We're a new inspection company and we need our own underwater vehicle: a light work class ROV on a tether, for jetties and wind-turbine foundations. It carries a stills and a video camera, lights, a scanning sonar, a probe that reads a structure's corrosion protection when pressed against the steel, and an arm that grabs and turns things. Two survey crews will fly the first units this season and we'll change details after their trips, so I can't wait months for tooling. After that, plan on 20 a year. Aim for €70,000 each to build, bought parts included.

It works in sea water down to 600 m and stands on deck anywhere from -10 to 45 °C. The ship supplies 400 V DC and 4 kW through a 15 mm tether, which also has an earth, a data pair and strength fibres. With arm, probe and tether off it has to fit in 1250 x 600 x 650 mm, and complete it should weigh under 140 kg. The crane lifts it by one point on top, rated 2400 N. I want 400 N of push ahead and 300 N sideways, and it must float up by itself if the power dies. The cameras should look at least 80° up and down. The arm has to lift 10 kg, reach 550 mm ahead of the frame and open to 100 mm. The probe gets pushed with up to 300 N.

The sonar is already chosen: 50 mm across, 121 mm tall, with its top 24 mm scanning all round. So is the probe's voltmeter, 56 mm across and 110 mm long. Our shop has mills, lathes, routers, printers, sheet metal and welding. Outside suppliers do castings, mouldings, forgings, extrusions, gears, rubber, circuit boards and plating.

---

**What the sea and the load ask**

At 600 m the pressure is 6 N/mm². Every sealed space is either dry with a wall for that, or filled with oil at the sea's pressure. The lift point's 2400 N is 1.9 times the vehicle's weight. At the jaws, 10 kg is 98 N. Twenty a year and early changes rule out moulds for large parts.

**A frame that weighs little in water**

A welded aluminium frame is stiff, but each kilogram still weighs 0.62 kg in the sea and asks for 0.9 l of foam. HDPE is slightly lighter than water. I take two routed side plates, 1000 x 508 x 30 mm, and 15 mm decks between them, drawn up by M8 screws in barrel nuts. About 65 l of syntactic foam at 350 kg/m³ lifts 65 x (1.025 - 0.35) = 44 kg. Most of it sits on top, and five lead weights at the stern balance the arm.

A lift eye screwed into HDPE would creep loose. A 12 mm stainless U-bolt therefore pulls on a bent 4 mm steel spine that lies under both upper decks, so lifting presses it against them. Alone, the aft deck would bend to about 10 N/mm² even if its full width shared the load. HDPE yields near 25, too little margin above a crew. So a 15 x 25 mm bar of duplex steel lies on each deck over the spine, bonded into the float, and carries the pull to the side plates. There 15 mm steel sleeves keep its M8 end screws from bending. With their screws the two bars weigh 2.4 kg in the sea, which takes 2.4 / 0.675 = 3.6 l of the foam.

**Six thrusters in half a metre**

Each thruster gives 2.3 N m at 3000 rpm, or 720 W. An ideal 144 mm disc would make 260 N of that; I count on 150 N. Two thrusters ahead and one across would give 300 N and 150 N, short of both targets. Four angled ones, the fore pair at 45° and the aft pair at 30° to the centre line, give about 470 N ahead and 350 N sideways if their jets run free.

One vertical thruster on the centre line would take the lift eye's place. Two stand beside it, 274 mm apart; their 170 mm ducts end 3 mm from the side plates.

A dry motor would need a seal for 60 bar at 3000 rpm, and the sea would press its 12 mm shaft in with 680 N. In oil, a 4 bar seal is enough. The motor drives the propeller directly. From -10 to 45 °C the circuit's 1.35 l of oil swells by about 60 ml, and the compensator holds 300 ml.

**One dry pod**

At 48 V the tether would carry 83 A, so 400 V comes down to converters in the pod: 3500 W at 48 V for the thrusters and 500 W at 24 V for the rest. The pod is a 150 mm aluminium tube with a 9.75 mm wall, which bears 6 x 75 / 9.75 = 46 N/mm². It lies athwartships, so its connectors face the port window. The six thruster drivers would draw 96 A together; the controller shares out 70 A.

**Arm joints from one actuator**

Geared drives at the joints would need at least two sizes of reducer, each sealed for depth. The price favours three rod actuators that differ only in one barrel and a stop sleeve. A 3 N m gearmotor turns a Tr10 x 2 screw; at 35% efficiency that is 3300 N at 5 mm/s, and the screw locks itself. A dry barrel would let the sea push the 16 mm rod with 1200 N, so these are oil-filled too.

At full reach the load lies 570 mm from the shoulder. With the arm's own weight that takes about 80 N m; the shortest lever, 34 mm, gives 113. The elbow needs about 43 N m and has 69 on 21 mm. The slew needs about 35 N m on a 20° slope and has 78 on 24 mm. The needle bearings carry 6.8 kN. At the drivers' limit of 3500 N a 16 mm pin bends to 215 N/mm², against duplex steel's yield of 450.

**A wrist that turns without end**

Wires through a turning wrist would limit it, so the jaws' motor stays in the forearm and pulls a rod through a hollow spindle. The wrist's 4.5 N m motor and 15:35 gears give 10 N m; a 10 kg object held 80 mm off centre takes 8. The forearm is dry, and a thrust bearing takes the sea's 3000 N on the spindle. The rod's 1500 N give about 180 N at each tip.

**Cameras and probe**

Cameras and centre lamp share one plate on a 6 N m self-locking gearmotor. The 2.9 kg head would take 2.8 N m with its weight 100 mm off the axis. A recess in the fore float lets the upper camera swing up. The probe, on a 35 mm aluminium pole, lies in three clamps on a rail and has a steel tip that unscrews.

**Making twenty**

Plates and foam are routed, housings turned, arm plates milled. Ducts are printed in ASA with their struts on the bed, since 120 a year wouldn't pay for a mould. Propellers are investment-cast, three of each hand, because milling twisted blades from solid takes longer; only bore, shoulder and pin slot are machined. One type of driver board serves all twelve motors. Motors, seals, connectors, converters, lead screws and bearings are bought.

**Leads, assembly and service**

Each light, camera and actuator has its own plug on the pod, so a cut lead floods nothing, and no plug fits another kind of port. Thruster leads run in oil-filled hoses to a junction box. Leads have slack at the arm's joints and a loop at the camera head.

Pod, thrusters and actuators are closed and tested on the bench. The arm, probe and junction box go on the lower deck, then the starboard plate, the middle deck with the pod, the upper decks and the port plate. Hoses are wired last, through a hatch over the junction box; then the oil is bled and the vehicle trimmed.

**Check against the brief**

- Size: met. 1120 mm with the cameras at their worst tilt, 510 mm wide, 592 mm high to the top of the sonar.
- Mass: met by estimate, at about 126 kg complete with both tools, oil and lead. That leaves 14 kg, or 12 with the foam strips below.
- Depth: to be tested. The tilt drive's 5 mm end cap is the weak spot, at up to 1.24 x 6 x (23/5)² = 157 N/mm² against a yield near 275.
- Deck temperature: to be tested; the oil has room.
- Supply: to be tested. The thrusters' 70 A at 48 V and the other loads' 20 A at 24 V add up to 3840 W, which leaves only 4% for the losses of converters and tether. What these take beyond that must come off the thrusters' 70 A; full thrust ahead takes 4 x 16 = 64 A.
- Thrust: to be tested. Ahead, both fore jets hit the pod, and sideways two of the four do. If that costs more than 70 N ahead or 50 N sideways, the pod must be moved or faired. Going up, the starboard jet hits the pod and the closed deck and keeps about 50 of its 150 N. The port one is turned down to match, which leaves 100 N.
- Floating up: to be tested. By estimate only 0.8 kg is to spare, which brackish water would use up. Even fresh water takes only 126 x 0.025 = 3.2 kg, which 3.2 / 0.65 = 4.9 l of foam make up. So two foam strips of 900 x 75 x 38 mm, 5.1 l together, come with each vehicle and are bolted outside the side plates for such water. M8 x 70 screws, sunk 13 mm into the strips, then replace those in the floats' sides, and the vehicle is 586 mm wide. The model below shows it without them. If the power dies while the jaws grip a structure, their self-locking screw keeps the vehicle down; a release that works without power must still be designed.
- Lifting: to be tested. The eye's crown bends to about 0.32 x 2400 x 42 / 170 = 190 N/mm², so it is made of cold-drawn bar. The aft crossbar takes 1340 N of the pull and bends to at most 1340 x 450 / 4 / 1560 = 97 N/mm², against duplex steel's yield of 450.
- Camera tilt: met, 90° each way.
- Reach and opening: met, 640 mm ahead of the lower deck and about 123 mm at the tips.
- Lifting 10 kg: the joints manage it, but afloat it is missed, since each kilogram tips the bow about 7°. Is it enough for you if it lifts 10 kg only while standing on the bottom? On the bottom the vertical thrusters must hold the vehicle down with about 215 N, and nearly their full 300 N with the arm swung outboard; whether they give that much is to be tested. Smooth objects must be hooked, as friction alone barely holds them.
- Probe push: to be tested; each clamp must grip 100 N. The push acts 195 mm below the thrusters, and 300 x 0.195 = 58.5 N m would dip the bow by about 44°. The vertical thrusters can hold it level only while the tip doesn't slip. The push also acts 166 mm to starboard, and its 300 x 0.166 = 50 N m are more than the other four can balance while they push, so the tip's grip must hold the heading too. If it slips, the probe must sit higher and nearer the centre line.
- Cost: not costed; bought parts and outside work must be priced against the €70,000 before release. The alike actuators, the shared driver board, the routed plates and the printed ducts serve it.
- First units this season: not shown. No large part waits for a mould, but suppliers must still give delivery times for castings and bought parts.

One more weak spot: the sonar's scanning head is open to knocks. Within the guard, four bars would hide about 110° of its circle, dead ahead included, and the fore float most of the view astern. So the sonar stands on a 57 mm HDPE ring, which lifts its head 20 mm clear of the guard and just over the float. Only the lift gear and the tether beside it still hide about 6° astern. A thin hoop against knocks isn't in the model yet.

design.py (build123d, millimetres) builds the pieces and their assembly, and ends with product, the parts list, where each made piece names the folder of its shop programs. Its other words: bodies: what moves as one, the first standing still; joins: how the copies of a body hold; joints: a tree, each at 0 in the pose drawn; stops: copies that meet at the end of a range; loops: pins that close a linkage; couples: gears, screws, belts and cables; cables: drawn only; order: each copy with the way it comes from, and how far; show: about six seconds of the product at work; yearly: how many are made in a year; spec: the ratings, loads, sizes and flows of such a product; drives: what moves each axis; tools: tool points with their payload; balances: it walks, flies, swims or balances. Part 1 of 5:

FILE: design.py
"""An open-frame vehicle with six thrusters, a tilting camera head, a five-function arm and a CP probe.

X points forward, Y to port, Z up.
"""
import math

from build123d import *


# ---------------------------------------------------------------- frame
LENGTH, SIDE_H, SIDE_T, SIDE_R, SIDE_ROUND = 1000, 508, 30, 85, 4
BOW, HALF = LENGTH / 2, 225  # HALF: from the centre line to a side plate
WINDOW_X, WINDOW_Z, WINDOW_R = (180, 449), (49, 353), 40
POD_WINDOW_X, POD_WINDOW_STEP, POD_WINDOW_TOPS = 137, -40, (381, 412)
DECK_T = 15
LOWER_Z, MIDDLE_Z, UPPER_Z = 7, 151, 399  # undersides of the decks
LOWER_TOP, MIDDLE_TOP, UPPER_TOP = (z + DECK_T for z in (LOWER_Z, MIDDLE_Z, UPPER_Z))
LOWER_X, LOWER_NOTCH_X, LOWER_NOTCH_Y = (-445, 570), (-390, BOW), 100
TRIM_X, TRIM_Y, TRIM_T, TRIM_COUNT = (-498, -378), 44, 25, 5  # lead weights against the arm's moment, on a tongue of the lower deck
TRIM_SCREWS = [(sum(TRIM_X) / 2, y) for y in (-20, 20)]
UPPER_TRIMS, UPPER_TRIM_Y = [(246, -1), (246, 1), (-264, 1)], 124  # foam under the upper decks by x and side; the third bears the arm's side
UPPER_TRIM_SIZE, UPPER_TRIM_TAB, UPPER_TRIM_SCREW = (210, 160, 57), (132, 43), (90, -48)
BOW_TRIM_PLAN, BOW_TRIM_T, BOW_TRIM_SCREW = ((64, 115), (150, 115), (220, 45), (305, 45)), 50, (46, 22)  # foam under the fore pair, clear of the thrusters' inlets
LOWER_TRIM_AT, LOWER_TRIM_SIZE, LOWER_TRIM_SCREW = (250, 0), (256, 224, 127), 70  # foam under the middle deck
LOWER_TRIM_SLOTS = 186, (60, 84)  # for the fore thrusters' hoses
LOWER_TRIM_TAIL, LOWER_TRIM_WAY = (-70, 32), (112, 16, 26)  # its end between those hoses, and a groove for the probe's lead by x, width and depth
MIDDLE_X, MIDDLE_NOTCH_X, MIDDLE_NOTCH_Y = -376, (385, 410), (32, 72)
AFT_X, FORE_X = (-490, -110), (92, BOW)  # upper decks and the floats on them
LOWER_SCREWS, MIDDLE_SCREWS = (-413, -158, 158, 413), (-158, 158, 473)
AFT_SCREWS, FORE_SCREWS = (-472, -227), (154, 473)
BARREL_D, BARREL_L, BARREL_IN, EDGE_HOLE_DEPTH, SCREW_SINK = 12, 12, 28, 44, 10.6  # barrel nuts in the decks

# ---------------------------------------------------------------- floats, cages and lift gear
AFT_TOP, FORE_TOP, LOBE_TOP, FLOAT_ROUND, LOBE_R, LOBE_SEAM = 561, 567, 508, 6, 32, (5, 2)  # the seam under each lobe by depth and height
SLOPE_X, AFT_SLOPE = (349, 386), 26
NOTCH_X, NOTCH_Y = 400, 77
RECESS_X, RECESS_Y, RECESS_TOP = 315, 54, 512  # room for the upper camera when it looks up
FLOAT_SCREW_Z, AFT_FLOAT_SCREWS, FORE_FLOAT_SCREWS = 462, (-442, -149), (140, 409)
INSERT_D, INSERT_L = 20, 25  # bonded in the foam
CROSSBAR_W, CROSSBAR_H = 15, 25  # they take the spine's pull to the side plates, close to where its flanges end
CROSSBARS, CROSSBAR_Z = (AFT_X[1] - CROSSBAR_W / 2, FORE_X[0] + CROSSBAR_W / 2), UPPER_TOP + CROSSBAR_H / 2
CAGE_X, CAGE_Y, CAGE_D, CAGE_RING_D, CAGE_H, CAGE_SPIGOT, CAGE_GAP = 424, 150, 58, 66, 40, 15, 30
SONAR_D, SONAR_H, SONAR_HEAD, SONAR_PCD = 50, 121, 24, 34
SONAR_STAND = 57  # lifts the scanning head over the cage and the fore float
CENTRE_X, CENTRE_Y, CENTRE_TOP, CENTRE_INSERTS = (-108, 90), 39, 505, (-93, 68)
SPINE_T, SPINE_R, SPINE_X, SPINE_Y, SPINE_TAB_W = 4, 4, (-190, 170), 49, 90
SPINE_FLANGE_H, SPINE_TAB_H = 42, 78
SPINE_SCREWS = [(x, y) for x in (-172, 152) for y in (-24, 24)]
EYE_X, EYE_Z, EYE_R, EYE_D, EYE_FOOT, EYE_THREAD = -22, 512, 42, 12, 375, 45
EYE_POST_D, EYE_POST_L, EYE_POST_THREAD, DOUBLER_SIZE = 24, 75, 18, (120, 64, 5)  # they stiffen the eye and the spine against a slanting tether
TETHER_D, TETHER_AT, TETHER_LEAN, TETHER_DOWN, TETHER_WAY_D = 15, (-57, 0, 634), 7.5, (-4, -14), 18
STRAP_L, STRAP_W, STRAP_T, STRAP_GAP, TETHER_BOLT_D, TETHER_SLEEVE_D = 85, 22, 4, 20, 8, 15
LINK_WIRE, LINK_L, LINK_W = 8, 52, 16

# ---------------------------------------------------------------- thrusters: along z from the duct's strut end
DUCT_D, DUCT_L, THROAT_D, DUCT_FOOT = 170, 85, 144, 88
FOOT_HOLES = [(x, z) for x in (-18, 18) for z in (14, 44)]
PROP_D, PROP_PITCH, PROP_BLADES, PROP_Z, PROP_HUB_D = 141, 95, 3, (47, 70), 32
BLADE_ROOT_R, HUB_CONE_D, HUB_CONE_Z = 1, 56, (42, 49)
THRUSTER_Z = MIDDLE_TOP + DUCT_FOOT
FORE_MOUTH, AFT_MOUTH = (286, 185, 45), (-388, 148, 150)  # x, y and the heading of the port thruster
VERTICAL_X, VERTICAL_Y, VERTICAL_Z = -9, SPINE_Y + DUCT_FOOT, SIDE_H - DUCT_L
CAN_D, CAN_BORE, CAN_NOSE_D, CAN_END, CAN_FLANGE_D, CAN_PCD = 68, 62, 66, -64, 86, 77
STATOR_D, STATOR_Z, ROTOR_BORE = 60, (-26, 16), 33
SHAFT_D, FRONT_BEARING_Z, REAR_BEARING_Z, DRIVE_PIN_Z = 12, 22, -39.5, 49.5
SLIDING_SEAT, SPRING_Z, SPRING_FREE = 28.01, -42, 3.5  # the rear bearing's outer ring floats in an H7 bore, on a wave spring
SEALS_Z, SEAL_W, SEAL_BOSS = (33, 39.5), 6, (28, 46)  # one seal faces the oil and one the sea, with grease between them; their boss by diameter and end
NOSE_Z, PROP_SHOULDER_Z = 40.5, 62  # the housing's face, and the shaft's shoulder that the nut draws the hub against
CAP_L, CAP_SPIGOT, CAP_PORT, CAP_SCREW, CAP_PCD = 18, 14, -8, 4, 54
CAN_MOUTH, NOSE_BLEED, CAP_ANODE = (63.2, 6, 2), 21.5, (20, -20)  # the mouth by diameter, depth and ramp
DRIVER_D, DRIVER_HOLES, DRIVER_Z, BOARD_T, DRIVER_PLUG = 58, 50, -46, 1.6, 16
DRIVER_INLET, DRIVER_PHASES = [(x, -DRIVER_PLUG) for x in (-3, 3)], [(x, 14.8) for x in (-10.4, 1, 12.4)]  # holes for soldered wires
DRIVER_REGULATOR, DRIVER_HALL, DRIVER_BUS = (16.6, -17.8), (23.8, 126), (24.4, 63)  # the two plugs by radius and angle

# ---------------------------------------------------------------- pod: along z, which points to port
POD_X, POD_Z, POD_D, POD_BORE, POD_ENDS = -42, 264, 150, 131, (-150, 100)
POD_CUP_D, POD_CUP_END, POD_ROOM_D, POD_SPIGOT, POD_SCREW, POD_FLANGE = 132, -222, 110, 30, 7, 8
POD_CUP_R, POD_CUP_CROWN = 2, 4
POD_SHOE_BORE, POD_MOUTH, POD_RINGS, POD_JACK_PCD = 130.5, (133, 10.5, 3), (16, 23), 141  # the mouth by diameter, depth and ramp
POD_FLOOR = 22  # of the connector lid
POD_PORTS = [(48 * math.cos(a), 48 * math.sin(a)) for a in (math.tau * (k + 0.5) / 14 for k in range(14))] + [(-20, 0), (20, 2), (0, 22)]
VENT_PORT, BUS_PORT, SUPPLY_PORT, DEPTH_PORT = 13, 14, 15, 16
# No plug fits the port of another kind of load: the motors have 8 contacts, the cameras 6, sonar and probe 4, the lights 3; 48 V and 400 V have shells of their own.
POD_PLUGS = {"Connector": (0, 8, 9, 10, 11, 12), "Camera connector": (3, 4), "Sensor connector": (5, 7), "Light connector": (1, 2, 6), "Power penetrator": (BUS_PORT,), "Supply connector": (SUPPLY_PORT,)}
ANODE_AT, EARTH_AT = (0, -16), (0, 4)
TRAY_T, TRAY_W, TRAY_TOP, TRAY_END, TRAY_FOOT_W, TRAY_FOOT_H, TRAY_SCREWS = 3, 104, -10, -196, 50, 28, [(-10, -29), (10, -29)]
CONTROL_W, CONTROL_L, CONTROL_Z, CONTROL_HOLES = 100, 96, 28, (92, 88)
POD_DRIVERS_Z, STANDOFF_L = (-52, -111, -170), 14
CONTROL_PLUGS = {  # on the board, whose y runs away from the lid
    "starboard light": (29, -36), "centre light": (16, -36), "video camera": (0, -36), "stills camera": (-16, -36), "sonar": (-29, -36), "port light": (-40, -9), "probe": (-40, -22),
    "leak probe": (42, -33), "depth sensor": (40, -20), "thruster bus": (-16, -17), "modem": (-42, 3), "compass": (42, -9), "24 V in": (-37, 19),
    **{f"driver {k + 1}": (13 * k - 32.5, 40) for k in range(6)}}
BUS_SIZE, BUS_AT, BUS_HOLES = (36, 111, 9.4), [(-20, 18), (20, 18)], 102
BRICK_SIZE, BRICK_AT, BRICK_HOLES = (37, 58, 13), (0, -88), 50
MODEM_SIZE, MODEM_AT, MODEM_HOLES = (44, 60, 12), (0, -158), 52
COMPASS_SIZE, COMPASS_AT, COMPASS_HOLES = (20, 44, 9), (37, -160), 36  # in the cup, as far from the heavy currents as the pod allows
LEAK_SIZE, LEAK_Y = (14, 7, 3), -60  # at the bottom of the tube
SHOE_X, SHOE_H, SHOE_L, SHOES_Z, SHOE_SCREW, SHOE_PLAY = 43.5, 20, 60, (28, -88), (48, 20), 0.04  # a pair beside the bus converters, a pair beside the 24 V one
TRAY_WAYS, TRAY_WAY_D = [(-38, -46), (38, -46), (0, -48)], 16  # for the leads
CRADLE_Y, CRADLE_W, CRADLE_R, CRADLE_FEET, CRADLE_SLIT = 70, 170, 90, 65, 7
BOX_X, BOX_D, BOX_H, BOX_BORE, BOX_FLOOR, BOX_PCD, BOX_PORT_Z, BOX_LID_T = -185, 130, 74, 100, 10, 116, 28, 10
BOX_PORTS = {"fore port": 20, "vertical port": 50, "bus": 94, "aft port": 134, "oil": 180, "aft starboard": 226, "vertical starboard": 310, "fore starboard": 340}
BOX_FILL, BOX_HATCH_D, BOX_DRAIN_ANGLE = (-30, 0), 140, 270  # the lid comes off through a hatch in the middle deck
FUSE_BOARD, FUSE_POSTS = (76, 58), [(x, y) for x in (-33, 33) for y in (-6, 6)]  # it stands two standoffs high, over a sump of 0.2 l
FUSE_OUTLETS = {f"{end} {hand}": (x, y) for end, x in (("fore", 23), ("vertical", 0), ("aft", -23)) for hand, y in (("port", 22.5), ("starboard", -22.5))}
FUSE_STUDS, FUSE_PLUGS = (-8, 8), {"pod": (21, 0), "alarms": (-21, 0)}  # minus and plus of the 48 V bus, and the sockets of its signal pairs
WATER_PROBE_SIZE, WATER_PROBE_HOLES = (10, 24, 4), 17  # on the sump's floor
# Heat, depth, trapped air and the rods move 145 ml of the thrusters' 1.35 l of oil and 100 ml of the arm's 0.7 l; the compensators hold 0.3 and 0.2 l.
COMPENSATORS, COMPENSATOR_PCD = {"thrusters": (-337, 0), "arm": (130, 170)}, 40
COMPENSATOR_SIZES = {"thrusters": (80, 120), "arm": (70, 110)}
BOX_FOOT_ANGLE = 114  # the box's two screws stand between its ports
OIL_SCREWS = [(x + s * pcd / 2 * math.cos(math.radians(angle)), y + s * pcd / 2 * math.sin(math.radians(angle)))
              for x, y, pcd, angle in [(BOX_X, 0, BOX_PCD, BOX_FOOT_ANGLE)] + [(*at, COMPENSATOR_PCD, 90) for at in COMPENSATORS.values()] for s in (-1, 1)]
PORT_D, POWER_D, SUPPLY_D = 10, 20, 16  # M10 x 1 ports, M20 x 1.5 for the 48 V bus, M16 x 1.5 for the tether's 400 V
PORT_FLATS, PLUG_L, CONNECTOR_L, SUPPLY_L = 16, 20, 36, 50  # how far a penetrator or hose tail stands out, and a connector with its plug
BLEED_D, BLEED_L, BARB_D, BARB_L, ANODE_STUD = 8, 8, 5, 11, 5  # M8 x 1 bleed plugs (DIN 906), M5 barbs for oil tubes, and an anode's M6 stud
SMALL_ANODE = (4, 14, 13, 10, 5)  # stud, flats, diameter, height and the stud's length
VERTICAL_HOSE_X = 85
WASH_X, WASH_Y = (-104, 68), (88, 212)  # both decks are open under the port vertical thruster, for its wash and the harness

# ---------------------------------------------------------------- tilt head, cameras and lights
TILT_X, TILT_Z, TILT_POSE = 465, 350, 15
HANGER_T, HANGER_R, HANGER_Y, HANGER_BORE, HANGER_SCREWS, HANGER_SINK = 10, 37, (-207, -89), 40, 26, 6.5
TILT_CAN_L, TILT_SHAFT_D, TILT_SEAT_D, TILT_MOTOR = 90, 15, 12, (36, 64, 8, 16, 22, 28)
TILT_NOSE_L, TILT_BEARING_Z, TILT_CLIP_Z = 22, 3.5, 12.5  # the outer bearing takes the sea's 1100 N on the shaft
TILT_ARM_T, TILT_ARM_SCREWS = 15, (24, 46)
TILT_PLATE_W, TILT_PLATE_T, TILT_PLATE_BACK, TILT_PLATE_FOOT, CAMERA_SINK = 98, 20, -25, -144, 8
STACK_U = (65, -19, -102)  # stills camera, video camera and light, above the tilt axis
CLIP_BORE, CLIP_W, CLIP_REACH, HEAD_CLIP, DECK_CLIP = 14, 10, 13, (36, 33), (379, 125)  # the screws of the clips at both ends of the head's service loop
CAMERA_D, CAMERA_L, CAMERA_BEZEL_L, CAMERA_PORT_D, CAMERA_BORE, CAMERA_FLOOR, CAMERA_PCD = 68, 102, 30, 58, 46, 12, 54
LIGHT_D, LIGHT_L, LIGHT_TAIL_D, LIGHT_BEZEL_L, LIGHT_PORT_D = 50, 110, 36, 42, 42
PANE_T, BEZEL_LIP = 8, 2
CUT_OUT_SIZE, CUT_OUT_Y = (5, 2.6, 13), -2.2  # a lamp's thermal switch, at the end of its wire bore
LIGHT_DIP, LIGHT_Y, CLAMP_T, CLAMP_OFFSET = 22, 170, 20, 14
LIGHT_SCREWS, LIGHT_REACH = {-1: (470, 294), 1: (471, 349)}, {-1: 60, 1: 78}  # by side: the clamp's screw, and the lamp's face ahead of it

# ---------------------------------------------------------------- arm
ARM_Y, SLEW_AT, SHOULDER_AT = 165, (528, 182), (642, 86)
UPPER_POSE, FOREARM_POSE, JAW_POSE = 48, -51.5, 24.5
SLEW_RANGE, SHOULDER_RANGE, ELBOW_RANGE, JAW_OPEN = (-37, 73), (-55, 35), (-73, 52), 17  # the slew stops short of the cameras and the probe, and has the more outboard
# The rods' 3500 N bend an arm pin with 86 N m, which is 215 N/mm2; a 12 mm pin would bear 510.
PIN_D, PIN_PLAY, PIN_SEAT_D, PIN_SEAT_PLAY = 16, 0.07, 10, 0.05
BUSH_D, BUSH_L, BUSH_FLANGE_D, SPACER_D = 18, 9, 24, 19
PIN_WAIST = (12.4, 7, 13)  # the shoulder's pin lets the barrel by: diameter, and half lengths of waist and run-out
EYE_W, EYE_SIZE, EYE_NECK = 15, 26, 12  # the neck: from the pin to the eye's shoulder
BASE_GAP, ARM_GAP, CHEEK_GAP, CHEEK_T, ARM_PLATE_T, COVER_T = 80.2, 106.2, 62, 8, 10, 20
BASE_X, BASE_Y, BASE_T, BASE_SIDE_T, BASE_NOSE_R = (282, 484), (118, 222), 12, 10, 22
BASE_POSTS = ((282, 296), (350, 372), (472, 484))
BASE_SCREWS = [(sum(post) / 2, y) for post in BASE_POSTS for y in (BASE_Y[0] + BASE_SIDE_T / 2, BASE_Y[1] - BASE_SIDE_T / 2)]
BASE_FLOOR = LOWER_TOP + BASE_T
SLEW_Z, SLEW_ANCHOR, SLEW_LEVER, SLEW_HUB_R, SLEW_BLOCK_H, SLEW_BLOCK_X = BASE_FLOOR + BASE_GAP / 2, (305, 178), (-14, -48), 14, 78, 46
YOKE_SCREWS, YOKE_DOWELS = [(37, z) for z in (-29, -18, 18, 29)], [(27, z) for z in (-24, 24)]  # from the slew axis
SHOULDER_ANCHOR = (-33, 38)  # from the shoulder pin
BASE_ANODE, YOKE_ANODE, PLATE_ANODE, ELBOW_ANODE = (298, 142), (-24, -26), (150, 24), (3, 104)  # one on each link
ELBOW_AT, LIFT_PIN, ELBOW_ANCHOR = (232, 0), (222, 54), (13, -50)  # along and above the upper arm
ARM_PINS = [(0, 0), ELBOW_ANCHOR, ELBOW_AT, LIFT_PIN]
COVER_R, COVER_BOW, COVER_BEVEL, COVER_SINK, COVER_SINK_D, COVER_BEYOND = 25, 14, 6, 4, 36, 8
COVER_SLEEVE_D, COVER_FLANGE = 16, (22, 2)  # the pins' screws clamp the plates through sleeves, and not through the plastic
COVER_DISHES = ((57, -2, 62), (116, 16, 38), (180, 24, 62))
ELBOW_LEVER, ELBOW_RING_R, ELBOW_BAR, ELBOW_BLOCK_P, ELBOW_SCREWS = (43, 25), 36, (-10, 16), (56, 153), (72, 137)
GUARD_Y, GUARD_W, GUARD_H, GUARD_P = 19, 24, 15, (56, 141)

# Rod actuator: along z from the tail eye, the screw on the axis
ACT_D, ACT_BORE, ACT_OFFSET, ACT_CLOSED, ACT_STROKE = 60, 54, 12.5, 181, 88
ACT_FLANGE, ACT_SPIGOT_END, ACT_PLATE, ACT_NOSE, ACT_SCREW_Z = (12, 14), 26, (39, 45), (152.5, 168.5), 17.5
ACT_MOUTH, ACT_RING_Z, ACT_BLEED_X, STOP_SLEEVE = (55.2, 5.4, 1.6), 21.5, -15, (30, 8.5)  # the mouth by diameter, depth and ramp
ACT_ANODE, ROD_SEAL_SEAT = (-3, -19), (24, 6)  # on the nose
COLLAR_D, COLLAR_Z, COLLAR_SCREW_Z, COLLAR_ANGLES = 72, (52, 95), 85, (18, 42, 130)  # on the elbow's barrel, with plugs to fill, bleed and drain it
ACT_POSTS, ACT_PORT, ACT_OIL, ACT_WAY, ACT_NUT_Z = [(0, -17.5), (0, 17.5)], (-19, 17.5), (-21, -17.5), (-17, 18.5), 51.5
ROD_D, ROD_HEAD_L, LEAD_D, LEAD_PITCH, LEAD_LENGTHS, JOURNAL_D = 16, 12.5, 10, 2, {"Long": 103, "Short": 30}, 6
NUT_D, NUT_THREAD_L, NUT_TAIL_D, NUT_L = 16, 10, 12.8, 20  # 3300 N press its flanks with 12 N/mm2
THRUST_D, THRUST_T, BACKED_T = 19, 4, 5.75  # where only a shoulder or a nut stands behind a thrust bearing, its washer is a thick one
GEAR_TEETH, GEAR_W, GEAR_CENTRES, GEAR_BACKLASH = 25, 8, 25, 0.06  # module 1
ARM_MOTOR = (28, 75, 6, 18, 14, 20)  # body diameter and length, shaft diameter and length, pilot, bolt circle

# Forearm: along z from the elbow pin
FOREARM_P, FOREARM_D, FOREARM_BORE, FOREARM_Z, FOREARM_PCD, FOREARM_SCREWS = 113, 94, 80, (26, 164), 87, 12
LID_T, LID_SPIGOT, BLOCK_SCREWS, FOREARM_PORTS = 6, 8, [(x, y) for x in (-26, 26) for y in (-10, 10)], [(0, -GUARD_Y), (0, GUARD_Y)]
NECK_D, NECK_END, SPINDLE_D, SPINDLE_PCD, WRIST_BEARINGS = 50, 205, 20, 35, (156, 176.5)
WRIST_THRUST_Z, WRIST_THRUST_T, WRIST_SEAL_Z = 184.5, 10, 197.5  # a thrust bearing takes the sea's 3000 N on the spindle
JAW_PLATE_Z, WRIST_PLATE_Z, DRIVE_PLATE_T, GUIDE_Y, GUIDE_D = 51, 136, 6, 28, 8
FOREARM_WAYS, FOREARM_SEAM, SEAM_TURN = [(-20, -22), (20, 22)], (2, 0.6), 15
WRIST_TEETH, WRIST_GEAR_Z, WRIST_GEAR_W = (35, 15), 145, 10
PINION_HUB_D, PINION_HUB_L, PINION_BUSH = 9.96, 7, (10, 12, 6)  # the pinion's outer bearing, in the neck
SLIDER_Z, SLIDER_L, SLIDER_FOOT, SLIDER_WALL, PUSH_D = 72.5, 50, 14, 6, 10
HEAD_W, HEAD_Z, HEAD_T, HEAD_CHEEK_T, HEAD_SCREWS = 76, 211, 8, 6.8, 30
JAW_PIVOT, JAW_LEVER, JAW_L, JAW_W, JAW_PIN_D = (251, 32.5), (-4.6, -22), 84, 62, 6
JAW_CRESTS, JAW_SCALLOPS = ((22, 0), (41, 0), (60, 3.5)), ((33, 5), (52, 7), (71, 5))  # along the jaw, and how far under its face: the tip hooks round a pipe
JAW_TIP_SCREWS, JAW_LINK_L, JAW_LINK_T, JAW_TONGUE = ((72, -23.5), (79, -27)), 23.5, 4, 5
LINK_PIN_SEAT = 3.98  # an undersize reamer, for a pressed 4 mm dowel
JAW_BUSH, PUSH_BUSH_D, JAW_BOSSES, JAW_ANODE_Z = (8, 10), 12, (8, 7.5), 19  # plastic bushes keep the pivots and the push rod off the aluminium

# ---------------------------------------------------------------- probe: along z, which points forward
PROBE_Y, RAIL_X, RAIL_W, RAIL_H, RAIL_SCREWS = -166, (-330, 420), 52, 15, (-250, 110, 400)
POLE_D, POLE_WALL, POLE_X = 35, 3, (243, 587)
PROBE_CLAMP_R = 22.5
PROBE_Z = LOWER_TOP + RAIL_H + PROBE_CLAMP_R
PROBE_D, PROBE_STEPS, PROBE_THREAD = 38, (601, 680, 722, 785, 843, 858, 871), 26
PROBE_TAIL_X, PROBE_CLAMPS, PROBE_CLAMP_T, PROBE_CLAMP_LEGS, PROBE_CLAMP_EAR = (125, 210), (171, 279, 362), 12, 17, (28, 8)
FLUTES, FLUTE_D, FLUTE_L, FLUTE_PCD, TAIL_SEAM = 8, 8, 16, 39, (5, 2, 0.6)  # on the grip's front; the tail's seam by place, width and depth
READOUT_D, READOUT_BORE, READOUT_ROOM, READOUT_X, READOUT_PCD, READOUT_SCREWS = 80, 58, 122, (-150, 50), 69, (-135, -85)
METER_SIZE, METER_FOAM = (55.8, 110), (1.5, 4)  # at 600 m the bore shrinks by 0.45, and 0.9 with creep: the module lies in a foam liner and on a foam pad
RAIL_STOP_X, RAIL_STOP_H, RAIL_SINK = -290, 37, 7
PROBE_PORT_X, PROBE_STUD, PROBE_INSERT = 226, 844, (827, 853)  # the lead's port, the back of the tip's stud and the insert that takes it
INSERT_SEAT_D, POT_D, POT_L = 13, 10, 14  # the cup on the insert's back, in which the lead's joint is potted
TIP_D, TIP_BAND, TIP_FLATS = 11, 4, 9

# ---------------------------------------------------------------- standard parts
CAP_HEAD = {3: (5.5, 2.5), 4: (7, 3), 5: (8.5, 4), 6: (10, 5), 8: (13, 6)}  # ISO 4762: head and key
CLEAR = {3: 3.4, 4: 4.5, 5: 5.5, 6: 6.6, 8: 8.5}
WASHERS = {4: (4.3, 9, 0.8), 5: (5.3, 10, 1), 6: (6.4, 12, 1.6), 8: (8.4, 15, 1.6)}  # bore, outside, thickness
WASHER_SINK_D, WASHER_SINK = 13, WASHERS[6][2]
TILT_KEY, WRIST_KEY = (4, 12, 2.5, 1.8), (6, 10, 3.5, 2.8)  # DIN 6885 B: width, length, and depth in shaft and hub
NUT_H, NUT_THREAD = 5.2, 6.2  # an M6 nut, and the thread that takes it
BEARINGS = {6001: (12, 28, 8, 17.1), 6002: (15, 32, 9, 20.4), 6802: (15, 24, 5, 17.9), 6804: (20, 32, 7, 23.8)}  # bore, outside, width, inner ring
SEATS = {number: sizes[1] - (0.01 if number > 6800 else 0.02) for number, sizes in BEARINGS.items()}  # in aluminium: M7 for thin rings, else N7
UP, DOWN, FORE, AFT, PORT, STARBOARD = (0, 0, 1), (0, 0, -1), (1, 0, 0), (-1, 0, 0), (0, 1, 0), (0, -1, 0)
SIDES = (-1, 1)
ON_BASE = (Align.CENTER, Align.CENTER, Align.MIN)


# ================================================================ sketches and features
def polar(r, degrees):
    return r * math.cos(math.radians(degrees)), r * math.sin(math.radians(degrees))


def on(point, way=UP):
    """A place on a face, with its z pointing out of the face."""
    return Location(Plane(origin=point, z_dir=way))


def circle_of(pcd, count, z, way=UP, start=0):
    """Places on a bolt circle."""
    return [on((*polar(pcd / 2, start + k * 360 / count), z), way) for k in range(count)]


def round_about(d, z, *angles):
    """Places on a cylinder, looking outward."""
    return [on((*polar(d / 2, a), z), (*polar(1, a), 0)) for a in angles]


def drill(d, depth, *places):
    with Locations(*places):
        Cylinder(d / 2, depth, align=(Align.CENTER, Align.CENTER, Align.MAX), mode=Mode.SUBTRACT)


def section(*rows):
    """Half the section of a turned piece: rows of (diameter, z), with a chamfer as a third size."""
    corners, points = [Vector(row[0] / 2, 0, row[1]) for row in rows], []
    for k, (row, corner) in enumerate(zip(rows, corners)):
        beside = (corners[k - 1], corners[(k + 1) % len(rows)])
        points += [corner + (other - corner).normalized() * row[2] for other in beside] if len(row) > 2 else [corner]
    return Face(Wire.make_polygon(points))


def groove(d, z, cord=2):
    """Rows of an O-ring groove that starts at z on a spigot for a bore of d: 20 % squeeze, 75 % fill."""
    root, width = d - 1.6 * cord, {2: 2.65, 3: 4}[cord]
    return (d - 0.1, z), (root, z), (root, z + width), (d - 0.1, z + width)


def mouth(bore, z, way, d, depth, ramp):
    """Rows of a bore's mouth at z, from the bore outward: it is wider than the free O-ring, which so passes the screw holes untouched."""
    return (bore, z + way * (depth + ramp)), (d, z + way * depth), (d, z, 0.4)


def pilot(bore, z, d, depth, _):
    """Rows of the step on a spigot that fills such a mouth, from the flange at z."""
    return (d - 0.1, z), (d - 0.1, z + depth - 0.2), (bore - 0.1, z + depth + 0.4)


def belt(*circles):
    """The outline that runs anticlockwise round circles (x, y, radius); it leaves those with a negative radius outside."""
    turns = [math.atan2(b[1] - a[1], b[0] - a[0]) - math.acos((a[2] - b[2]) / math.dist(a[:2], b[:2])) for a, b in zip(circles, circles[1:] + circles[:1])]
    edges = []
    for k, circle in enumerate(circles):
        point = lambda c, turn: Vector(c[0] + c[2] * math.cos(turn), c[1] + c[2] * math.sin(turn))
        if circle[2]:
            sweep = (turns[k] - turns[k - 1]) % math.copysign(math.tau, circle[2])
            edges.append(Edge.make_three_point_arc(*(point(circle, turns[k - 1] + sweep * f) for f in (0, 0.5, 1))))
        start, end = point(circle, turns[k]), point(circles[(k + 1) % len(circles)], turns[k])
        if (end - start).length > 1e-4:
            edges.append(Edge.make_line(start, end))
    return Face(Wire(edges))


def outline(*corners):
    """An anticlockwise polygon: corners (x, y), with a radius as a third size."""
    circles = []
    for k, corner in enumerate(corners):
        here, radius = Vector(*corner[:2]), corner[2] if len(corner) > 2 else 0
        back, on_to = ((Vector(*corners[j % len(corners)][:2]) - here).normalized() for j in (k - 1, k + 1))
        centre = here + (back + on_to) * (radius / abs(back.cross(on_to).Z))
        circles.append((centre.X, centre.Y, math.copysign(radius, on_to.cross(back).Z)))
    return belt(*circles)


def both_sides(*corners):
    """Corners given from aft to fore along the port side, and their mirror images along the starboard side."""
    return outline(*[(x, -y, *r) for x, y, *r in corners], *corners[::-1])


def panel(x0, x1, y0, y1, radius=0):
    return outline((x0, y0, radius), (x1, y0, radius), (x1, y1, radius), (x0, y1, radius))


def teeth(count):
    """An involute spur gear of module 1 and 20 degrees, with a tooth on +x."""
    base, root, tip = count / 2 * math.cos(math.radians(20)), count / 2 - 1.25, count / 2 + 1
    roll = lambda r: math.tan(math.acos(min(base / r, 1))) - math.acos(min(base / r, 1))
    half = lambda r: math.degrees((math.pi / 2 - GEAR_BACKLASH) / count + roll(count / 2) - roll(r))
    radii = (base, (base + tip) / 2, tip)
    edges = []
    for k in range(count):
        a, step = k * 360 / count, 360 / count
        rise, fall = ([polar(r, a + side * half(r)) for r in radii] for side in SIDES)
        foot, heel, toe = polar(root, a - half(root)), polar(root, a + half(root)), polar(root, a + step - half(root))
        edges += [Edge.make_line(foot, rise[0]), Edge.make_three_point_arc(*rise), Edge.make_three_point_arc(rise[2], polar(tip, a), fall[2]),
                  Edge.make_three_point_arc(*fall[::-1]), Edge.make_line(fall[0], heel), Edge.make_three_point_arc(heel, polar(root, a + step / 2), toe)]
    return Face(Wire(edges))


def d_shape(d, flats=1):
    """A shaft's section with a flat 0.5 deep toward +x, and a second one opposite."""
    return Face(Wire.make_circle(d / 2)) & panel(0.5 - d / 2 if flats > 1 else -d, d / 2 - 0.5, -d, d)


def keyseat(d, key, start, end):
    """Open at a shaft's end, toward +x; start is the centre of its round end."""
    width, _, depth, _ = key
    extrude(Plane.YZ.offset(d / 2 - depth) * belt((0, start, width / 2), (0, end, width / 2)), depth, mode=Mode.SUBTRACT)


def keyway(d, key, length):
    width, *_, depth = key
    extrude(panel(0, d / 2 + depth, -width / 2, width / 2), length, mode=Mode.SUBTRACT)


# ================================================================ where the units stand
def thruster_places():
    """Each thruster's frame: z out of the mouth, the foot toward -y."""
    places = {}
    for side, hand in zip(SIDES, ("starboard", "port")):
        for end, (x, y, heading) in (("fore", FORE_MOUTH), ("aft", AFT_MOUTH)):
            way = Vector(*polar(1, side * heading))
            places[f"{end} {hand}"] = Location(Plane(Vector(x, side * y, THRUSTER_Z) - way * DUCT_L, x_dir=Vector(UP).cross(way), z_dir=way))
        places[f"vertical {hand}"] = Pos(VERTICAL_X, side * VERTICAL_Y, VERTICAL_Z) * Rot(Z=90 - side * 90)
    return places


THRUSTERS = thruster_places()
LEVEL_THRUSTERS = [place for name, place in THRUSTERS.items() if "vertical" not in name]
UPRIGHT = Rot(X=90)  # a plate drawn in x and y stands in x and z, its thickness toward starboard


def spot(place, *point):
    return (place * Pos(*point)).position


def plan(point, z=DECK_T):
    return on((point.X, point.Y, z))


def edge_holes(xs):
    """Screw holes in both edges of a deck, each crossed from below by the hole of its barrel nut."""
    drill(CLEAR[8], EDGE_HOLE_DEPTH, *[on((x, side * HALF, DECK_T / 2), (0, side, 0)) for x in xs for side in SIDES])
    drill(BARREL_D + 0.2, (DECK_T + BARREL_L) / 2, *[on((x, side * (HALF - BARREL_IN), 0), DOWN) for x in xs for side in SIDES])


# ================================================================ frame
def side_screws(side):
    """(x, z, length) of the screws through a side plate."""
    rows = ((LOWER_SCREWS, LOWER_Z), (MIDDLE_SCREWS, MIDDLE_Z), (AFT_SCREWS + FORE_SCREWS, UPPER_Z))
    return [(x, z + DECK_T / 2, 60) for xs, z in rows for x in xs] + [(x, FLOAT_SCREW_Z, 35) for x in AFT_FLOAT_SCREWS + FORE_FLOAT_SCREWS] + [(*LIGHT_SCREWS[side], 40)]


def side_plate(side):
    (near, far), (sill, lintel), (low, high) = WINDOW_X, WINDOW_Z, POD_WINDOW_TOPS
    with BuildPart() as plate:
        with BuildSketch():
            add(panel(-BOW, BOW, 0, SIDE_H, SIDE_R))
            add([panel(near, far, sill, lintel, WINDOW_R), panel(-far, -near, sill, lintel, WINDOW_R)], mode=Mode.SUBTRACT)
            add(outline((-POD_WINDOW_X, sill, WINDOW_R), (POD_WINDOW_X, sill, WINDOW_R), (POD_WINDOW_X, high, 50), (POD_WINDOW_STEP, high, 8),
                        (POD_WINDOW_STEP, low, 4), (-POD_WINDOW_X, low, WINDOW_R)), mode=Mode.SUBTRACT)
        extrude(amount=SIDE_T)
        fillet(plate.faces().sort_by(Axis.Z)[-1].outer_wire().edges(), SIDE_ROUND)
        screws = [on((x, z, SIDE_T)) for x, z, _ in side_screws(side)]
        drill(CLEAR[8], SIDE_T, *screws)
        sleeves = [on((x, CROSSBAR_Z, SIDE_T)) for x in CROSSBARS]
        drill(TETHER_SLEEVE_D + 0.2, SIDE_T, *sleeves)
        drill(16, SCREW_SINK, *screws, *sleeves)
        if side > 0:
            mirror(about=Plane.XY, mode=Mode.REPLACE)
    return plate.part


def make_starboard_side():
    return side_plate(-1)


def make_port_side():
    return side_plate(1)


def make_lower_deck():
    (aft, fore), (aft_notch, fore_notch), y = LOWER_X, LOWER_NOTCH_X, LOWER_NOTCH_Y
    with BuildPart() as deck:
        extrude(both_sides((TRIM_X[0], TRIM_Y, 8), (aft_notch, TRIM_Y, 8), (aft_notch, y, 8), (aft, y, 30), (aft, HALF, 20), (fore, HALF, 30), (fore, y, 30), (fore_notch, y, 8)), DECK_T)
        edge_holes(LOWER_SCREWS)
        held = BASE_SCREWS + [(x, PROBE_Y) for x in RAIL_SCREWS] + OIL_SCREWS
        screws = [on((x, y, 0), DOWN) for x, y in held + TRIM_SCREWS]
        drill(CLEAR[6], DECK_T, *screws)
        drill(WASHER_SINK_D, WASHER_SINK, *screws)
        drill(16, DECK_T, *[on((x, y, DECK_T)) for x, y in (SLEW_AT, SLEW_ANCHOR)])  # room for the screws of the arm's pins
        extrude(panel(*WASH_X, WASH_Y[0], WASH_Y[1] - 12, 30), DECK_T, mode=Mode.SUBTRACT)
    return deck.part


def make_middle_deck():
    (deep, shallow), (narrow, wide) = MIDDLE_NOTCH_X, MIDDLE_NOTCH_Y
    with BuildPart() as deck:
        extrude(both_sides((MIDDLE_X, HALF, 3), (BOW, HALF, 3), (BOW, wide, 3), (shallow, wide, 12), (shallow, narrow, 10), (deep, narrow, 12)), DECK_T)
        edge_holes(MIDDLE_SCREWS)
        drill(CLEAR[5], DECK_T, *[plan(spot(place, u, -DUCT_FOOT, z)) for place in LEVEL_THRUSTERS for u, z in FOOT_HOLES])
        drill(CLEAR[8], DECK_T, *[on((POD_X + s * CRADLE_FEET, t * CRADLE_Y, DECK_T)) for s in SIDES for t in SIDES])
        drill(CLEAR[8], DECK_T, *[on((LOWER_TRIM_AT[0] + s * LOWER_TRIM_SCREW, LOWER_TRIM_AT[1], DECK_T)) for s in SIDES])
        # ways for hoses and harness
        drill(16, DECK_T, *[plan(spot(place, 0, 0, CAN_END + CAP_PORT)) for place in LEVEL_THRUSTERS], *[on((VERTICAL_HOSE_X, s * VERTICAL_Y, DECK_T)) for s in SIDES])
        drill(BOX_HATCH_D, DECK_T, on((BOX_X, 0, DECK_T)))
        extrude(panel(*WASH_X, *WASH_Y, 12), DECK_T, mode=Mode.SUBTRACT)
    return deck.part


def make_aft_deck():
    with BuildPart() as deck:
        extrude(panel(*AFT_X, -HALF, HALF, 3), DECK_T)
        edge_holes(AFT_SCREWS)
        drill(CLEAR[8], DECK_T, *[on((x, y, DECK_T)) for x, y in SPINE_SCREWS if x < 0])
        drill(6, DECK_T, *[on((x, y, 0), DOWN) for x, y in upper_trim_screws() if x < 0])
    return deck.part


def make_fore_deck():
    with BuildPart() as deck:
        extrude(both_sides((FORE_X[0], HALF, 3), (BOW, HALF, 3), (BOW, NOTCH_Y, 3), (NOTCH_X, NOTCH_Y, 12), (NOTCH_X, RECESS_Y, 3), (RECESS_X, RECESS_Y, 12)), DECK_T)
        edge_holes(FORE_SCREWS)
        drill(CLEAR[8], DECK_T, *[on((x, y, DECK_T)) for x, y in SPINE_SCREWS if x > 0])
        hangers = [on((x, y, DECK_T)) for x, y in hanger_screws()]
        drill(CLEAR[5], DECK_T, *hangers)
        drill(12, HANGER_SINK, *hangers)
        drill(CLEAR[5], DECK_T, *[on((CAGE_X + s * SONAR_PCD / 2, CAGE_Y, DECK_T)) for s in SIDES])
        drill(20, DECK_T, on((CAGE_X, CAGE_Y, DECK_T)))  # the sonar's plug
        drill(6, DECK_T, *[on((x, y, 0), DOWN) for x, y in upper_trim_screws() + BOW_TRIM_SCREWS if x > 0])
        drill(5, DECK_T, on((*DECK_CLIP, 0), DOWN))
    return deck.part


BOW_TRIM_SCREWS = [(UPPER_TRIMS[0][0] + s * BOW_TRIM_SCREW[0], s * BOW_TRIM_SCREW[1]) for s in SIDES]


def upper_trim_screws():
    dx, dy = UPPER_TRIM_SCREW
    return [(x + s * dx, side * (UPPER_TRIM_Y + s * dy)) for x, side in UPPER_TRIMS for s in SIDES]


def hanger_screws():
    return [(TILT_X + s * HANGER_SCREWS, y + HANGER_T / 2) for y in HANGER_Y for s in SIDES]


def make_pod_cradle():
    """A hoop that one screw draws shut round the pod; origin on the pod's axis."""
    foot, slit = MIDDLE_TOP - POD_Z, CRADLE_SLIT / 2
    with BuildPart() as cradle:
        with BuildSketch():
            add(belt((-CRADLE_W / 2, foot, 0), (CRADLE_W / 2, foot, 0), (0, 0, CRADLE_R), (26, CRADLE_R + 5, -8), (15, CRADLE_R + 13, 3), (-15, CRADLE_R + 13, 3), (-26, CRADLE_R + 5, -8), (0, 0, CRADLE_R)))
            Circle(POD_D / 2, mode=Mode.SUBTRACT)
            add(panel(-slit, slit, 0, CRADLE_R + 20), mode=Mode.SUBTRACT)
        extrude(amount=DECK_T)
        drill(CLEAR[6], 36, on((18, CRADLE_R + 8, DECK_T / 2), FORE))
        drill(CLEAR[8], 38, *[on((s * CRADLE_FEET, foot, DECK_T / 2), STARBOARD) for s in SIDES])
        drill(BARREL_D + 0.2, DECK_T, *[on((s * CRADLE_FEET, foot + 22, DECK_T)) for s in SIDES])
    return cradle.part


# ================================================================ floats, cages and lift gear
def float_inserts(xs):
    """Places of a float's inserts, with z = 0 on its deck: in both sides, and under it over the spine."""
    sides = [on((x, s * HALF, FLOAT_SCREW_Z - UPPER_TOP), (0, s, 0)) for x in xs for s in SIDES]
    return sides + [on((x, y, 0), DOWN) for x, y in SPINE_SCREWS if x * xs[0] > 0]


def make_aft_float():
    (aft, fore), top = AFT_X, AFT_TOP - UPPER_TOP
    with BuildPart() as block:
        extrude(Plane.XZ * outline((aft, 0), (fore, 0), (fore, top, 8), (aft + AFT_SLOPE, top, 14), (aft, top - AFT_SLOPE, 14)), HALF, both=True)
        fillet([e for e in block.edges() if abs(e.center().Y) > HALF - 1 and e.center().Z > 1], FLOAT_ROUND)
        extrude(panel(fore - CROSSBAR_W, fore, -HALF, HALF), CROSSBAR_H, mode=Mode.SUBTRACT)
        drill(INSERT_D, INSERT_L, *float_inserts(AFT_FLOAT_SCREWS))
    return block.part


def make_fore_float():
    aft, top, lobe = FORE_X[0], FORE_TOP - UPPER_TOP, LOBE_TOP - UPPER_TOP
    with BuildPart() as block:
        extrude(Plane.XZ * outline((aft, 0), (BOW, 0), (BOW, lobe, LOBE_R), (SLOPE_X[1], lobe, 12), (SLOPE_X[0], top, 14), (aft, top, 8)), HALF, both=True)
        extrude(panel(NOTCH_X, BOW + 20, -NOTCH_Y, NOTCH_Y, 12), top, mode=Mode.SUBTRACT)
        rim = lambda p: abs(p.Y) > HALF - 1 or abs(p.Y) < NOTCH_Y + 1 and p.X > NOTCH_X - 1 and (p.Z > lobe - LOBE_R - 1 or p.X > BOW - 1)
        fillet([e for e in block.edges() if e.center().Z > 1 and rim(e.center())], FLOAT_ROUND)
        extrude(panel(RECESS_X, NOTCH_X + 20, -RECESS_Y, RECESS_Y, 12), RECESS_TOP - UPPER_TOP, mode=Mode.SUBTRACT)
        extrude(panel(BOW - LOBE_SEAM[0], BOW, -HALF, HALF), LOBE_SEAM[1], mode=Mode.SUBTRACT)
        drill(CAGE_D, lobe, *[on((CAGE_X, s * CAGE_Y, lobe)) for s in SIDES])
        extrude(panel(aft, aft + CROSSBAR_W, -HALF, HALF), CROSSBAR_H, mode=Mode.SUBTRACT)
        drill(INSERT_D, INSERT_L, *float_inserts(FORE_FLOAT_SCREWS))
    return block.part


def make_centre_float():
    height = CENTRE_TOP - UPPER_Z
    with BuildPart() as block:
        extrude(panel(*CENTRE_X, -CENTRE_Y, CENTRE_Y, 8), height)
        fillet(block.edges().group_by(Axis.Z)[-1], FLOAT_ROUND)
        extrude(panel(EYE_X - EYE_R - 13, EYE_X + EYE_R + 13, -24, 24, 14), height, mode=Mode.SUBTRACT)
        drill(INSERT_D, INSERT_L, *[on((x, 0, 0), DOWN) for x in CENTRE_INSERTS])
    return block.part


def make_upper_trim_float():
    """Turned over, it serves the starboard side."""
    (length, width, height), (tab, reach), (x, y) = UPPER_TRIM_SIZE, UPPER_TRIM_TAB, UPPER_TRIM_SCREW
    half = [(tab / 2, -width / 2 - reach, 20), (tab / 2, -width / 2, 10), (length / 2, -width / 2, 20), (length / 2, width / 2, 20)]
    with BuildPart() as block:
        extrude(outline(*half, *[(-u, v, r) for u, v, r in half[::-1]]), height / 2, both=True)
        drill(CLEAR[6], height, *[on((s * x, s * y, height / 2)) for s in SIDES])
        drill(CLEAR[6], height, *[on((s * BOW_TRIM_SCREW[0], BOW_TRIM_SCREW[1] - UPPER_TRIM_Y, height / 2)) for s in SIDES])
    return block.part


def make_bow_trim_float():
    with BuildPart() as block:
        extrude(both_sides(*[(x, y, 20) for x, y in BOW_TRIM_PLAN]), BOW_TRIM_T)
        drill(CLEAR[6], BOW_TRIM_T, *[on((x, y, BOW_TRIM_T)) for x, y in BOW_TRIM_SCREWS])
    return block.part


LOWER_TRIM_INSERTS = [on((s * LOWER_TRIM_SCREW, 0, 0)) for s in SIDES]


def make_lower_trim_float():
    (length, width, height), (end, (near, far)) = LOWER_TRIM_SIZE, LOWER_TRIM_SLOTS
    (tail, tip), (way, way_w, way_depth), x = LOWER_TRIM_TAIL, LOWER_TRIM_WAY, LOWER_TRIM_AT[0]
    with BuildPart() as block:
        extrude(both_sides((tail - x, tip, 12), (-length / 2, near, 40), (end - x, near, 10), (end - x, far, 10), (-length / 2, far, 3), (-length / 2, width / 2, 12), (length / 2, width / 2, 12)), -height)
        extrude(panel(way - x - way_w / 2, way - x + way_w / 2, -far, far), -way_depth, mode=Mode.SUBTRACT)
        drill(INSERT_D, INSERT_L, *LOWER_TRIM_INSERTS)
    return block.part


def make_crossbar():
    """Runs from side plate to side plate; z = 0 on an upper deck."""
    with BuildPart() as bar:
        extrude(panel(-CROSSBAR_W / 2, CROSSBAR_W / 2, -HALF, HALF), CROSSBAR_H)
        drill(8, 22, *[on((0, s * HALF, CROSSBAR_H / 2), (0, s, 0)) for s in SIDES])
    return bar.part


def make_float_insert():
    """Bonded into the foam; the grooves key the epoxy."""
    d = INSERT_D - 0.2
    keys = [row for z in (-19, -11) for row in ((d, z), (d - 2, z), (d - 2, z + 4), (d, z + 4))]
    with BuildPart() as insert:
        revolve(section((8, -INSERT_L), (d, -INSERT_L, 1), *keys, (d, 0, 0.5), (8, 0)), Axis.Z)
    return insert.part


def make_cage():
    """Two rings and four bars, on a spigot that is bonded into the lobe."""
    d, bore, ring = CAGE_D - 0.2, CAGE_D - 5, 3
    with BuildPart() as cage:
        revolve(section((bore, -CAGE_SPIGOT), (d, -CAGE_SPIGOT, 0.5), (d, 0), (CAGE_RING_D, 0, 1), (CAGE_RING_D, ring, 1), (d, ring),
                        (d, CAGE_H - ring), (CAGE_RING_D, CAGE_H - ring, 1), (CAGE_RING_D, CAGE_H, 1), (bore, CAGE_H, 0.5)), Axis.Z)
        for side in (Plane.XZ, Plane.YZ):
            extrude(side * panel(-CAGE_GAP / 2, CAGE_GAP / 2, ring + 0.5, CAGE_H - ring - 0.5, 3.5), CAGE_D, both=True, mode=Mode.SUBTRACT)
    return cage.part


def make_sonar_stand():
    """The sonar's plug and lead pass through it."""
    with BuildPart() as stand:
        Cylinder(SONAR_D / 2, SONAR_STAND, align=ON_BASE)
        drill(20, SONAR_STAND, on((0, 0, SONAR_STAND)))
        drill(CLEAR[5], SONAR_STAND, *[on((s * SONAR_PCD / 2, 0, SONAR_STAND)) for s in SIDES])
    return stand.part


def spine_flange():
    """A flange's outline from where its bend ends, in x and height above the web's top."""
    (aft, fore), left, right = CENTRE_X, VERTICAL_X - SPINE_TAB_W / 2, VERTICAL_X + SPINE_TAB_W / 2
    return [(aft, SPINE_R), (fore, SPINE_R), (fore, SPINE_FLANGE_H, 10), (right, SPINE_FLANGE_H, 10), (right, SPINE_TAB_H, 8), (left, SPINE_TAB_H, 8), (left, SPINE_FLANGE_H, 10), (aft, SPINE_FLANGE_H, 10)]


SPINE_FLAT = SPINE_Y - SPINE_T - SPINE_R
SPINE_FEET = [(VERTICAL_X + x, VERTICAL_Z + z - UPPER_Z) for x, z in FOOT_HOLES]
SPINE_HOLES = [(x, y, CLEAR[8]) for x, y in SPINE_SCREWS + [(x, 0) for x in CENTRE_INSERTS]] + [(EYE_X + s * EYE_R, 0, 13) for s in SIDES] + [(*TETHER_DOWN, TETHER_WAY_D)]


def make_spine():
    """The channel that takes the lift eye's pull to the upper decks and carries the vertical thrusters; z = 0 on the web."""
    with BuildPart() as spine:
        extrude(panel(*SPINE_X, -SPINE_FLAT, SPINE_FLAT, 10), -SPINE_T)
        for side in SIDES:
            web_edge = Plane.XZ.offset(-side * SPINE_FLAT) * panel(*CENTRE_X, -SPINE_T, 0)
            revolve(web_edge, Axis((0, side * SPINE_FLAT, SPINE_R), (side, 0, 0)), 90)
            extrude(Plane.XZ.offset(-side * SPINE_Y) * outline(*spine_flange()), SPINE_T, dir=(0, -side, 0))
        for x, y, d in SPINE_HOLES:
            drill(d, SPINE_T, on((x, y, 0)))
        drill(CLEAR[5], 2 * SPINE_Y, *[on((x, SPINE_Y, z), PORT) for x, z in SPINE_FEET])
    return spine.part

def make_lift_eye():
    leg = EYE_FOOT - EYE_Z
    with BuildPart() as eye:
        with BuildLine(Plane.XZ):
            Line((-EYE_R, leg), (-EYE_R, 0))
            ThreePointArc((-EYE_R, 0), (0, EYE_R), (EYE_R, 0))
            Line((EYE_R, 0), (EYE_R, leg))
        with BuildSketch(Plane((-EYE_R, 0, leg))):
            Circle(EYE_D / 2)
        sweep()
    return eye.part


def make_eye_post():
    """A tall nut: it stands on the spine and holds a leg of the eye upright."""
    with BuildPart() as post:
        revolve(section((EYE_D, 0), (EYE_POST_D, 0, 0.5), (EYE_POST_D, EYE_POST_L, 1), (EYE_D + 0.2, EYE_POST_L), (EYE_D + 0.2, EYE_POST_THREAD), (EYE_D, EYE_POST_THREAD)), Axis.Z)
    return post.part


def make_eye_doubler():
    """Under the spine's web; origin under the middle of the eye."""
    length, width, t = DOUBLER_SIZE
    with BuildPart() as doubler:
        extrude(panel(-length / 2, length / 2, -width / 2, width / 2, 12), t)
        drill(13, t, *[on((s * EYE_R, 0, t)) for s in SIDES])
        drill(TETHER_WAY_D + 4, t, on((TETHER_DOWN[0] - EYE_X, TETHER_DOWN[1], t)))
    return doubler.part


def make_termination():
    """The tether's strength fibres are potted in the tapered bore."""
    with BuildPart() as socket:
        revolve(section((22, 0), (38, 0, 0.5), (38, 4), (32, 11), (32, 42), (42, 42), (42, 44), (28, 68), (16, 68, 0.5), (16, 36)), Axis.Z)
    return socket.part


def make_termination_strap():
    with BuildPart() as strap:
        extrude(belt((0, 0, STRAP_W / 2), (STRAP_W / 2, STRAP_L, 0), (-STRAP_W / 2, STRAP_L, 0)), STRAP_T)
        drill(CLEAR[TETHER_BOLT_D], STRAP_T, on((0, 0, STRAP_T)))
    return strap.part


# ================================================================ thrusters
def make_duct():
    r, throat = DUCT_D / 2, THROAT_D / 2
    with BuildPart() as duct:
        revolve(Plane.XZ * outline((r - 8, 0), (r, 0, 1), (r, DUCT_L, 3.5), (r - 8, DUCT_L, 3.5), (throat, DUCT_L - 20, 40), (throat, 24, 60)), Axis.Z)
        revolve(section((CAN_NOSE_D + 0.3, 0), (CAN_NOSE_D + 8, 0), (CAN_NOSE_D + 8, 22, 1), (CAN_NOSE_D + 0.3, 22)), Axis.Z)
        with PolarLocations((CAN_NOSE_D / 2 + r - 2) / 2, 4):
            Box(r - 6 - CAN_NOSE_D / 2, 8, 16, align=ON_BASE)  # struts
        with PolarLocations(CAN_PCD / 2, 4, 45):
            Cylinder(5, 16, align=ON_BASE)
        extrude(outline((-27, -DUCT_FOOT, 2), (27, -DUCT_FOOT, 2), (27, -r + 8), (0, -r + 3), (-27, -r + 8)), FOOT_HOLES[1][1] + 10)  # foot
        drill(6, 11, *[on((x, -DUCT_FOOT, z), STARBOARD) for x, z in FOOT_HOLES])
        drill(3.4, 14, *circle_of(CAN_PCD, 4, 0, DOWN, 45))
    return duct.part


BLADE_SECTIONS, BLADE_TURN = ((12, 22, 7), (30, 30, 5.5), (50, 41, 3.8), (PROP_D / 2 + 1, 54, 2.4)), 95  # radius, chord and thickness


def blade_plane(hand, r):
    return Plane((r, 0, PROP_Z[1] - 11), x_dir=(0, hand * math.tau * r, PROP_PITCH), z_dir=FORE)


def propeller(hand):
    """Three wide-tipped blades of constant pitch; hand 1 is right-handed. 150 N of thrust bend their roots to 23 N/mm2, and the nut's 4 kN press the hub's seat with 90."""
    back, front = PROP_Z
    sections = []
    for r, chord, thick in BLADE_SECTIONS:
        foil = blade_plane(hand, r)
        lens = [Edge.make_three_point_arc((s * chord / 2, s * 0.5), (0, s * thick / 2), (-s * chord / 2, s * 0.5)) for s in SIDES]
        sections.append(foil * Wire(lens + [Edge.make_line((s * chord / 2, -0.5), (s * chord / 2, 0.5)) for s in SIDES]))
    blade = Solid.make_loft(sections) & Solid.make_cylinder(PROP_D / 2, DUCT_L)
    with BuildPart() as prop:
        revolve(section((PROP_HUB_D, back), (PROP_HUB_D, front + 2, 0.8), (28, front + 2), (28, front + 4, 0.8), (23, front + 4), (23, front, 0.5),
                        (8.2, front), (8.2, PROP_SHOULDER_Z), (SHAFT_D, PROP_SHOULDER_Z), (SHAFT_D, back)), Axis.Z)
        with PolarLocations(0, PROP_BLADES, BLADE_TURN):
            add(blade)
        fillet([e for e in prop.edges().filter_by(GeomType.BSPLINE) if math.hypot(e.center().X, e.center().Y) < PROP_HUB_D / 2 + 0.1], BLADE_ROOT_R)
        extrude(Plane.XY.offset(back) * belt((-9.5, 0, 1.6), (9.5, 0, 1.6)), DRIVE_PIN_Z + 1.7 - back, mode=Mode.SUBTRACT)  # takes the drive pin
    return prop.part


def make_right_propeller():
    return propeller(1)


def make_left_propeller():
    return propeller(-1)


def make_hub_cone():
    """Bonded on the propeller's hub, it keeps line and weed from the seals."""
    (back, front), seat, ledge = HUB_CONE_Z, PROP_HUB_D + 0.4, PROP_Z[0] - 0.2
    with BuildPart() as cone:
        revolve(section((SEAL_BOSS[0] + 2, back), (HUB_CONE_D, back), (HUB_CONE_D, back + 2), (seat + 3, front), (seat, front), (seat, ledge), (SEAL_BOSS[0] + 2, ledge)), Axis.Z)
    return cone.part


CAP_SCREW_ANGLES = (30, 150, 270)


def make_thruster_housing():
    bearing, seal, face, (boss, end) = FRONT_BEARING_Z, SEALS_Z[0], NOSE_Z, SEAL_BOSS
    with BuildPart() as housing:
        revolve(section(*mouth(CAN_BORE, CAN_END, 1, *CAN_MOUTH), (CAN_D, CAN_END, 0.5), (CAN_D, -4), (CAN_FLANGE_D, -4, 0.5), (CAN_FLANGE_D, 0, 0.5), (CAN_NOSE_D, 0), (CAN_NOSE_D, 28), (54, face), (boss, face),
                        (boss, end, 0.5), (22, end, 0.5), (22, seal), (18, seal), (18, bearing + 9), (24, bearing + 9), (24, bearing + 8), (SEATS[6001], bearing + 8), (SEATS[6001], bearing, 0.5), (57.5, bearing), (57.5, STATOR_Z[1]),
                        (STATOR_D + 0.05, STATOR_Z[1]), (STATOR_D + 0.05, SPRING_Z + 8), (CAN_BORE, SPRING_Z + 8)), Axis.Z)
        drill(4.5, 4, *circle_of(CAN_PCD, 4, 0, start=45))
        drill(CLEAR[3], 4, *round_about(CAN_D, CAN_END + CAP_SCREW, *CAP_SCREW_ANGLES))
        drill(BLEED_D, face - bearing, on((0, NOSE_BLEED, face)))  # the top of an upright thruster
    return housing.part


def end_cap(*holes):
    """Closes a thruster or the tilt drive; z = 0 on the housing's end. holes: (diameter, depth, places) beside its port."""
    with BuildPart() as cap:
        revolve(section((0, -CAP_L), (CAN_D, -CAP_L, 1), (CAN_D, 0), *pilot(CAN_BORE, 0, *CAN_MOUTH), *groove(CAN_BORE, 8.5), (CAN_BORE - 0.1, CAP_SPIGOT, 0.8), (54, CAP_SPIGOT, 0.5), (54, 7.5), (46, 7.5),
                        (46, 5 - CAP_L), (0, 5 - CAP_L)), Axis.Z)
        drill(3, 6.5, *round_about(CAN_MOUTH[0] - 0.1, CAP_SCREW, *CAP_SCREW_ANGLES))
        drill(PORT_D, 13, *round_about(CAN_D, CAP_PORT, 270))
        for d, depth, places in holes:
            drill(d, depth, *places)
    return cap.part


def make_tail_cap():
    """The oil comes in from below and is bled at the top."""
    return end_cap((BLEED_D, 13, round_about(CAN_D, CAP_PORT, 90)), (6, 9, [on((*CAP_ANODE, -CAP_L), DOWN)]))


def make_tilt_cap():
    return end_cap((4, 11, circle_of(CAP_PCD, 4, -CAP_L, DOWN, 45)))
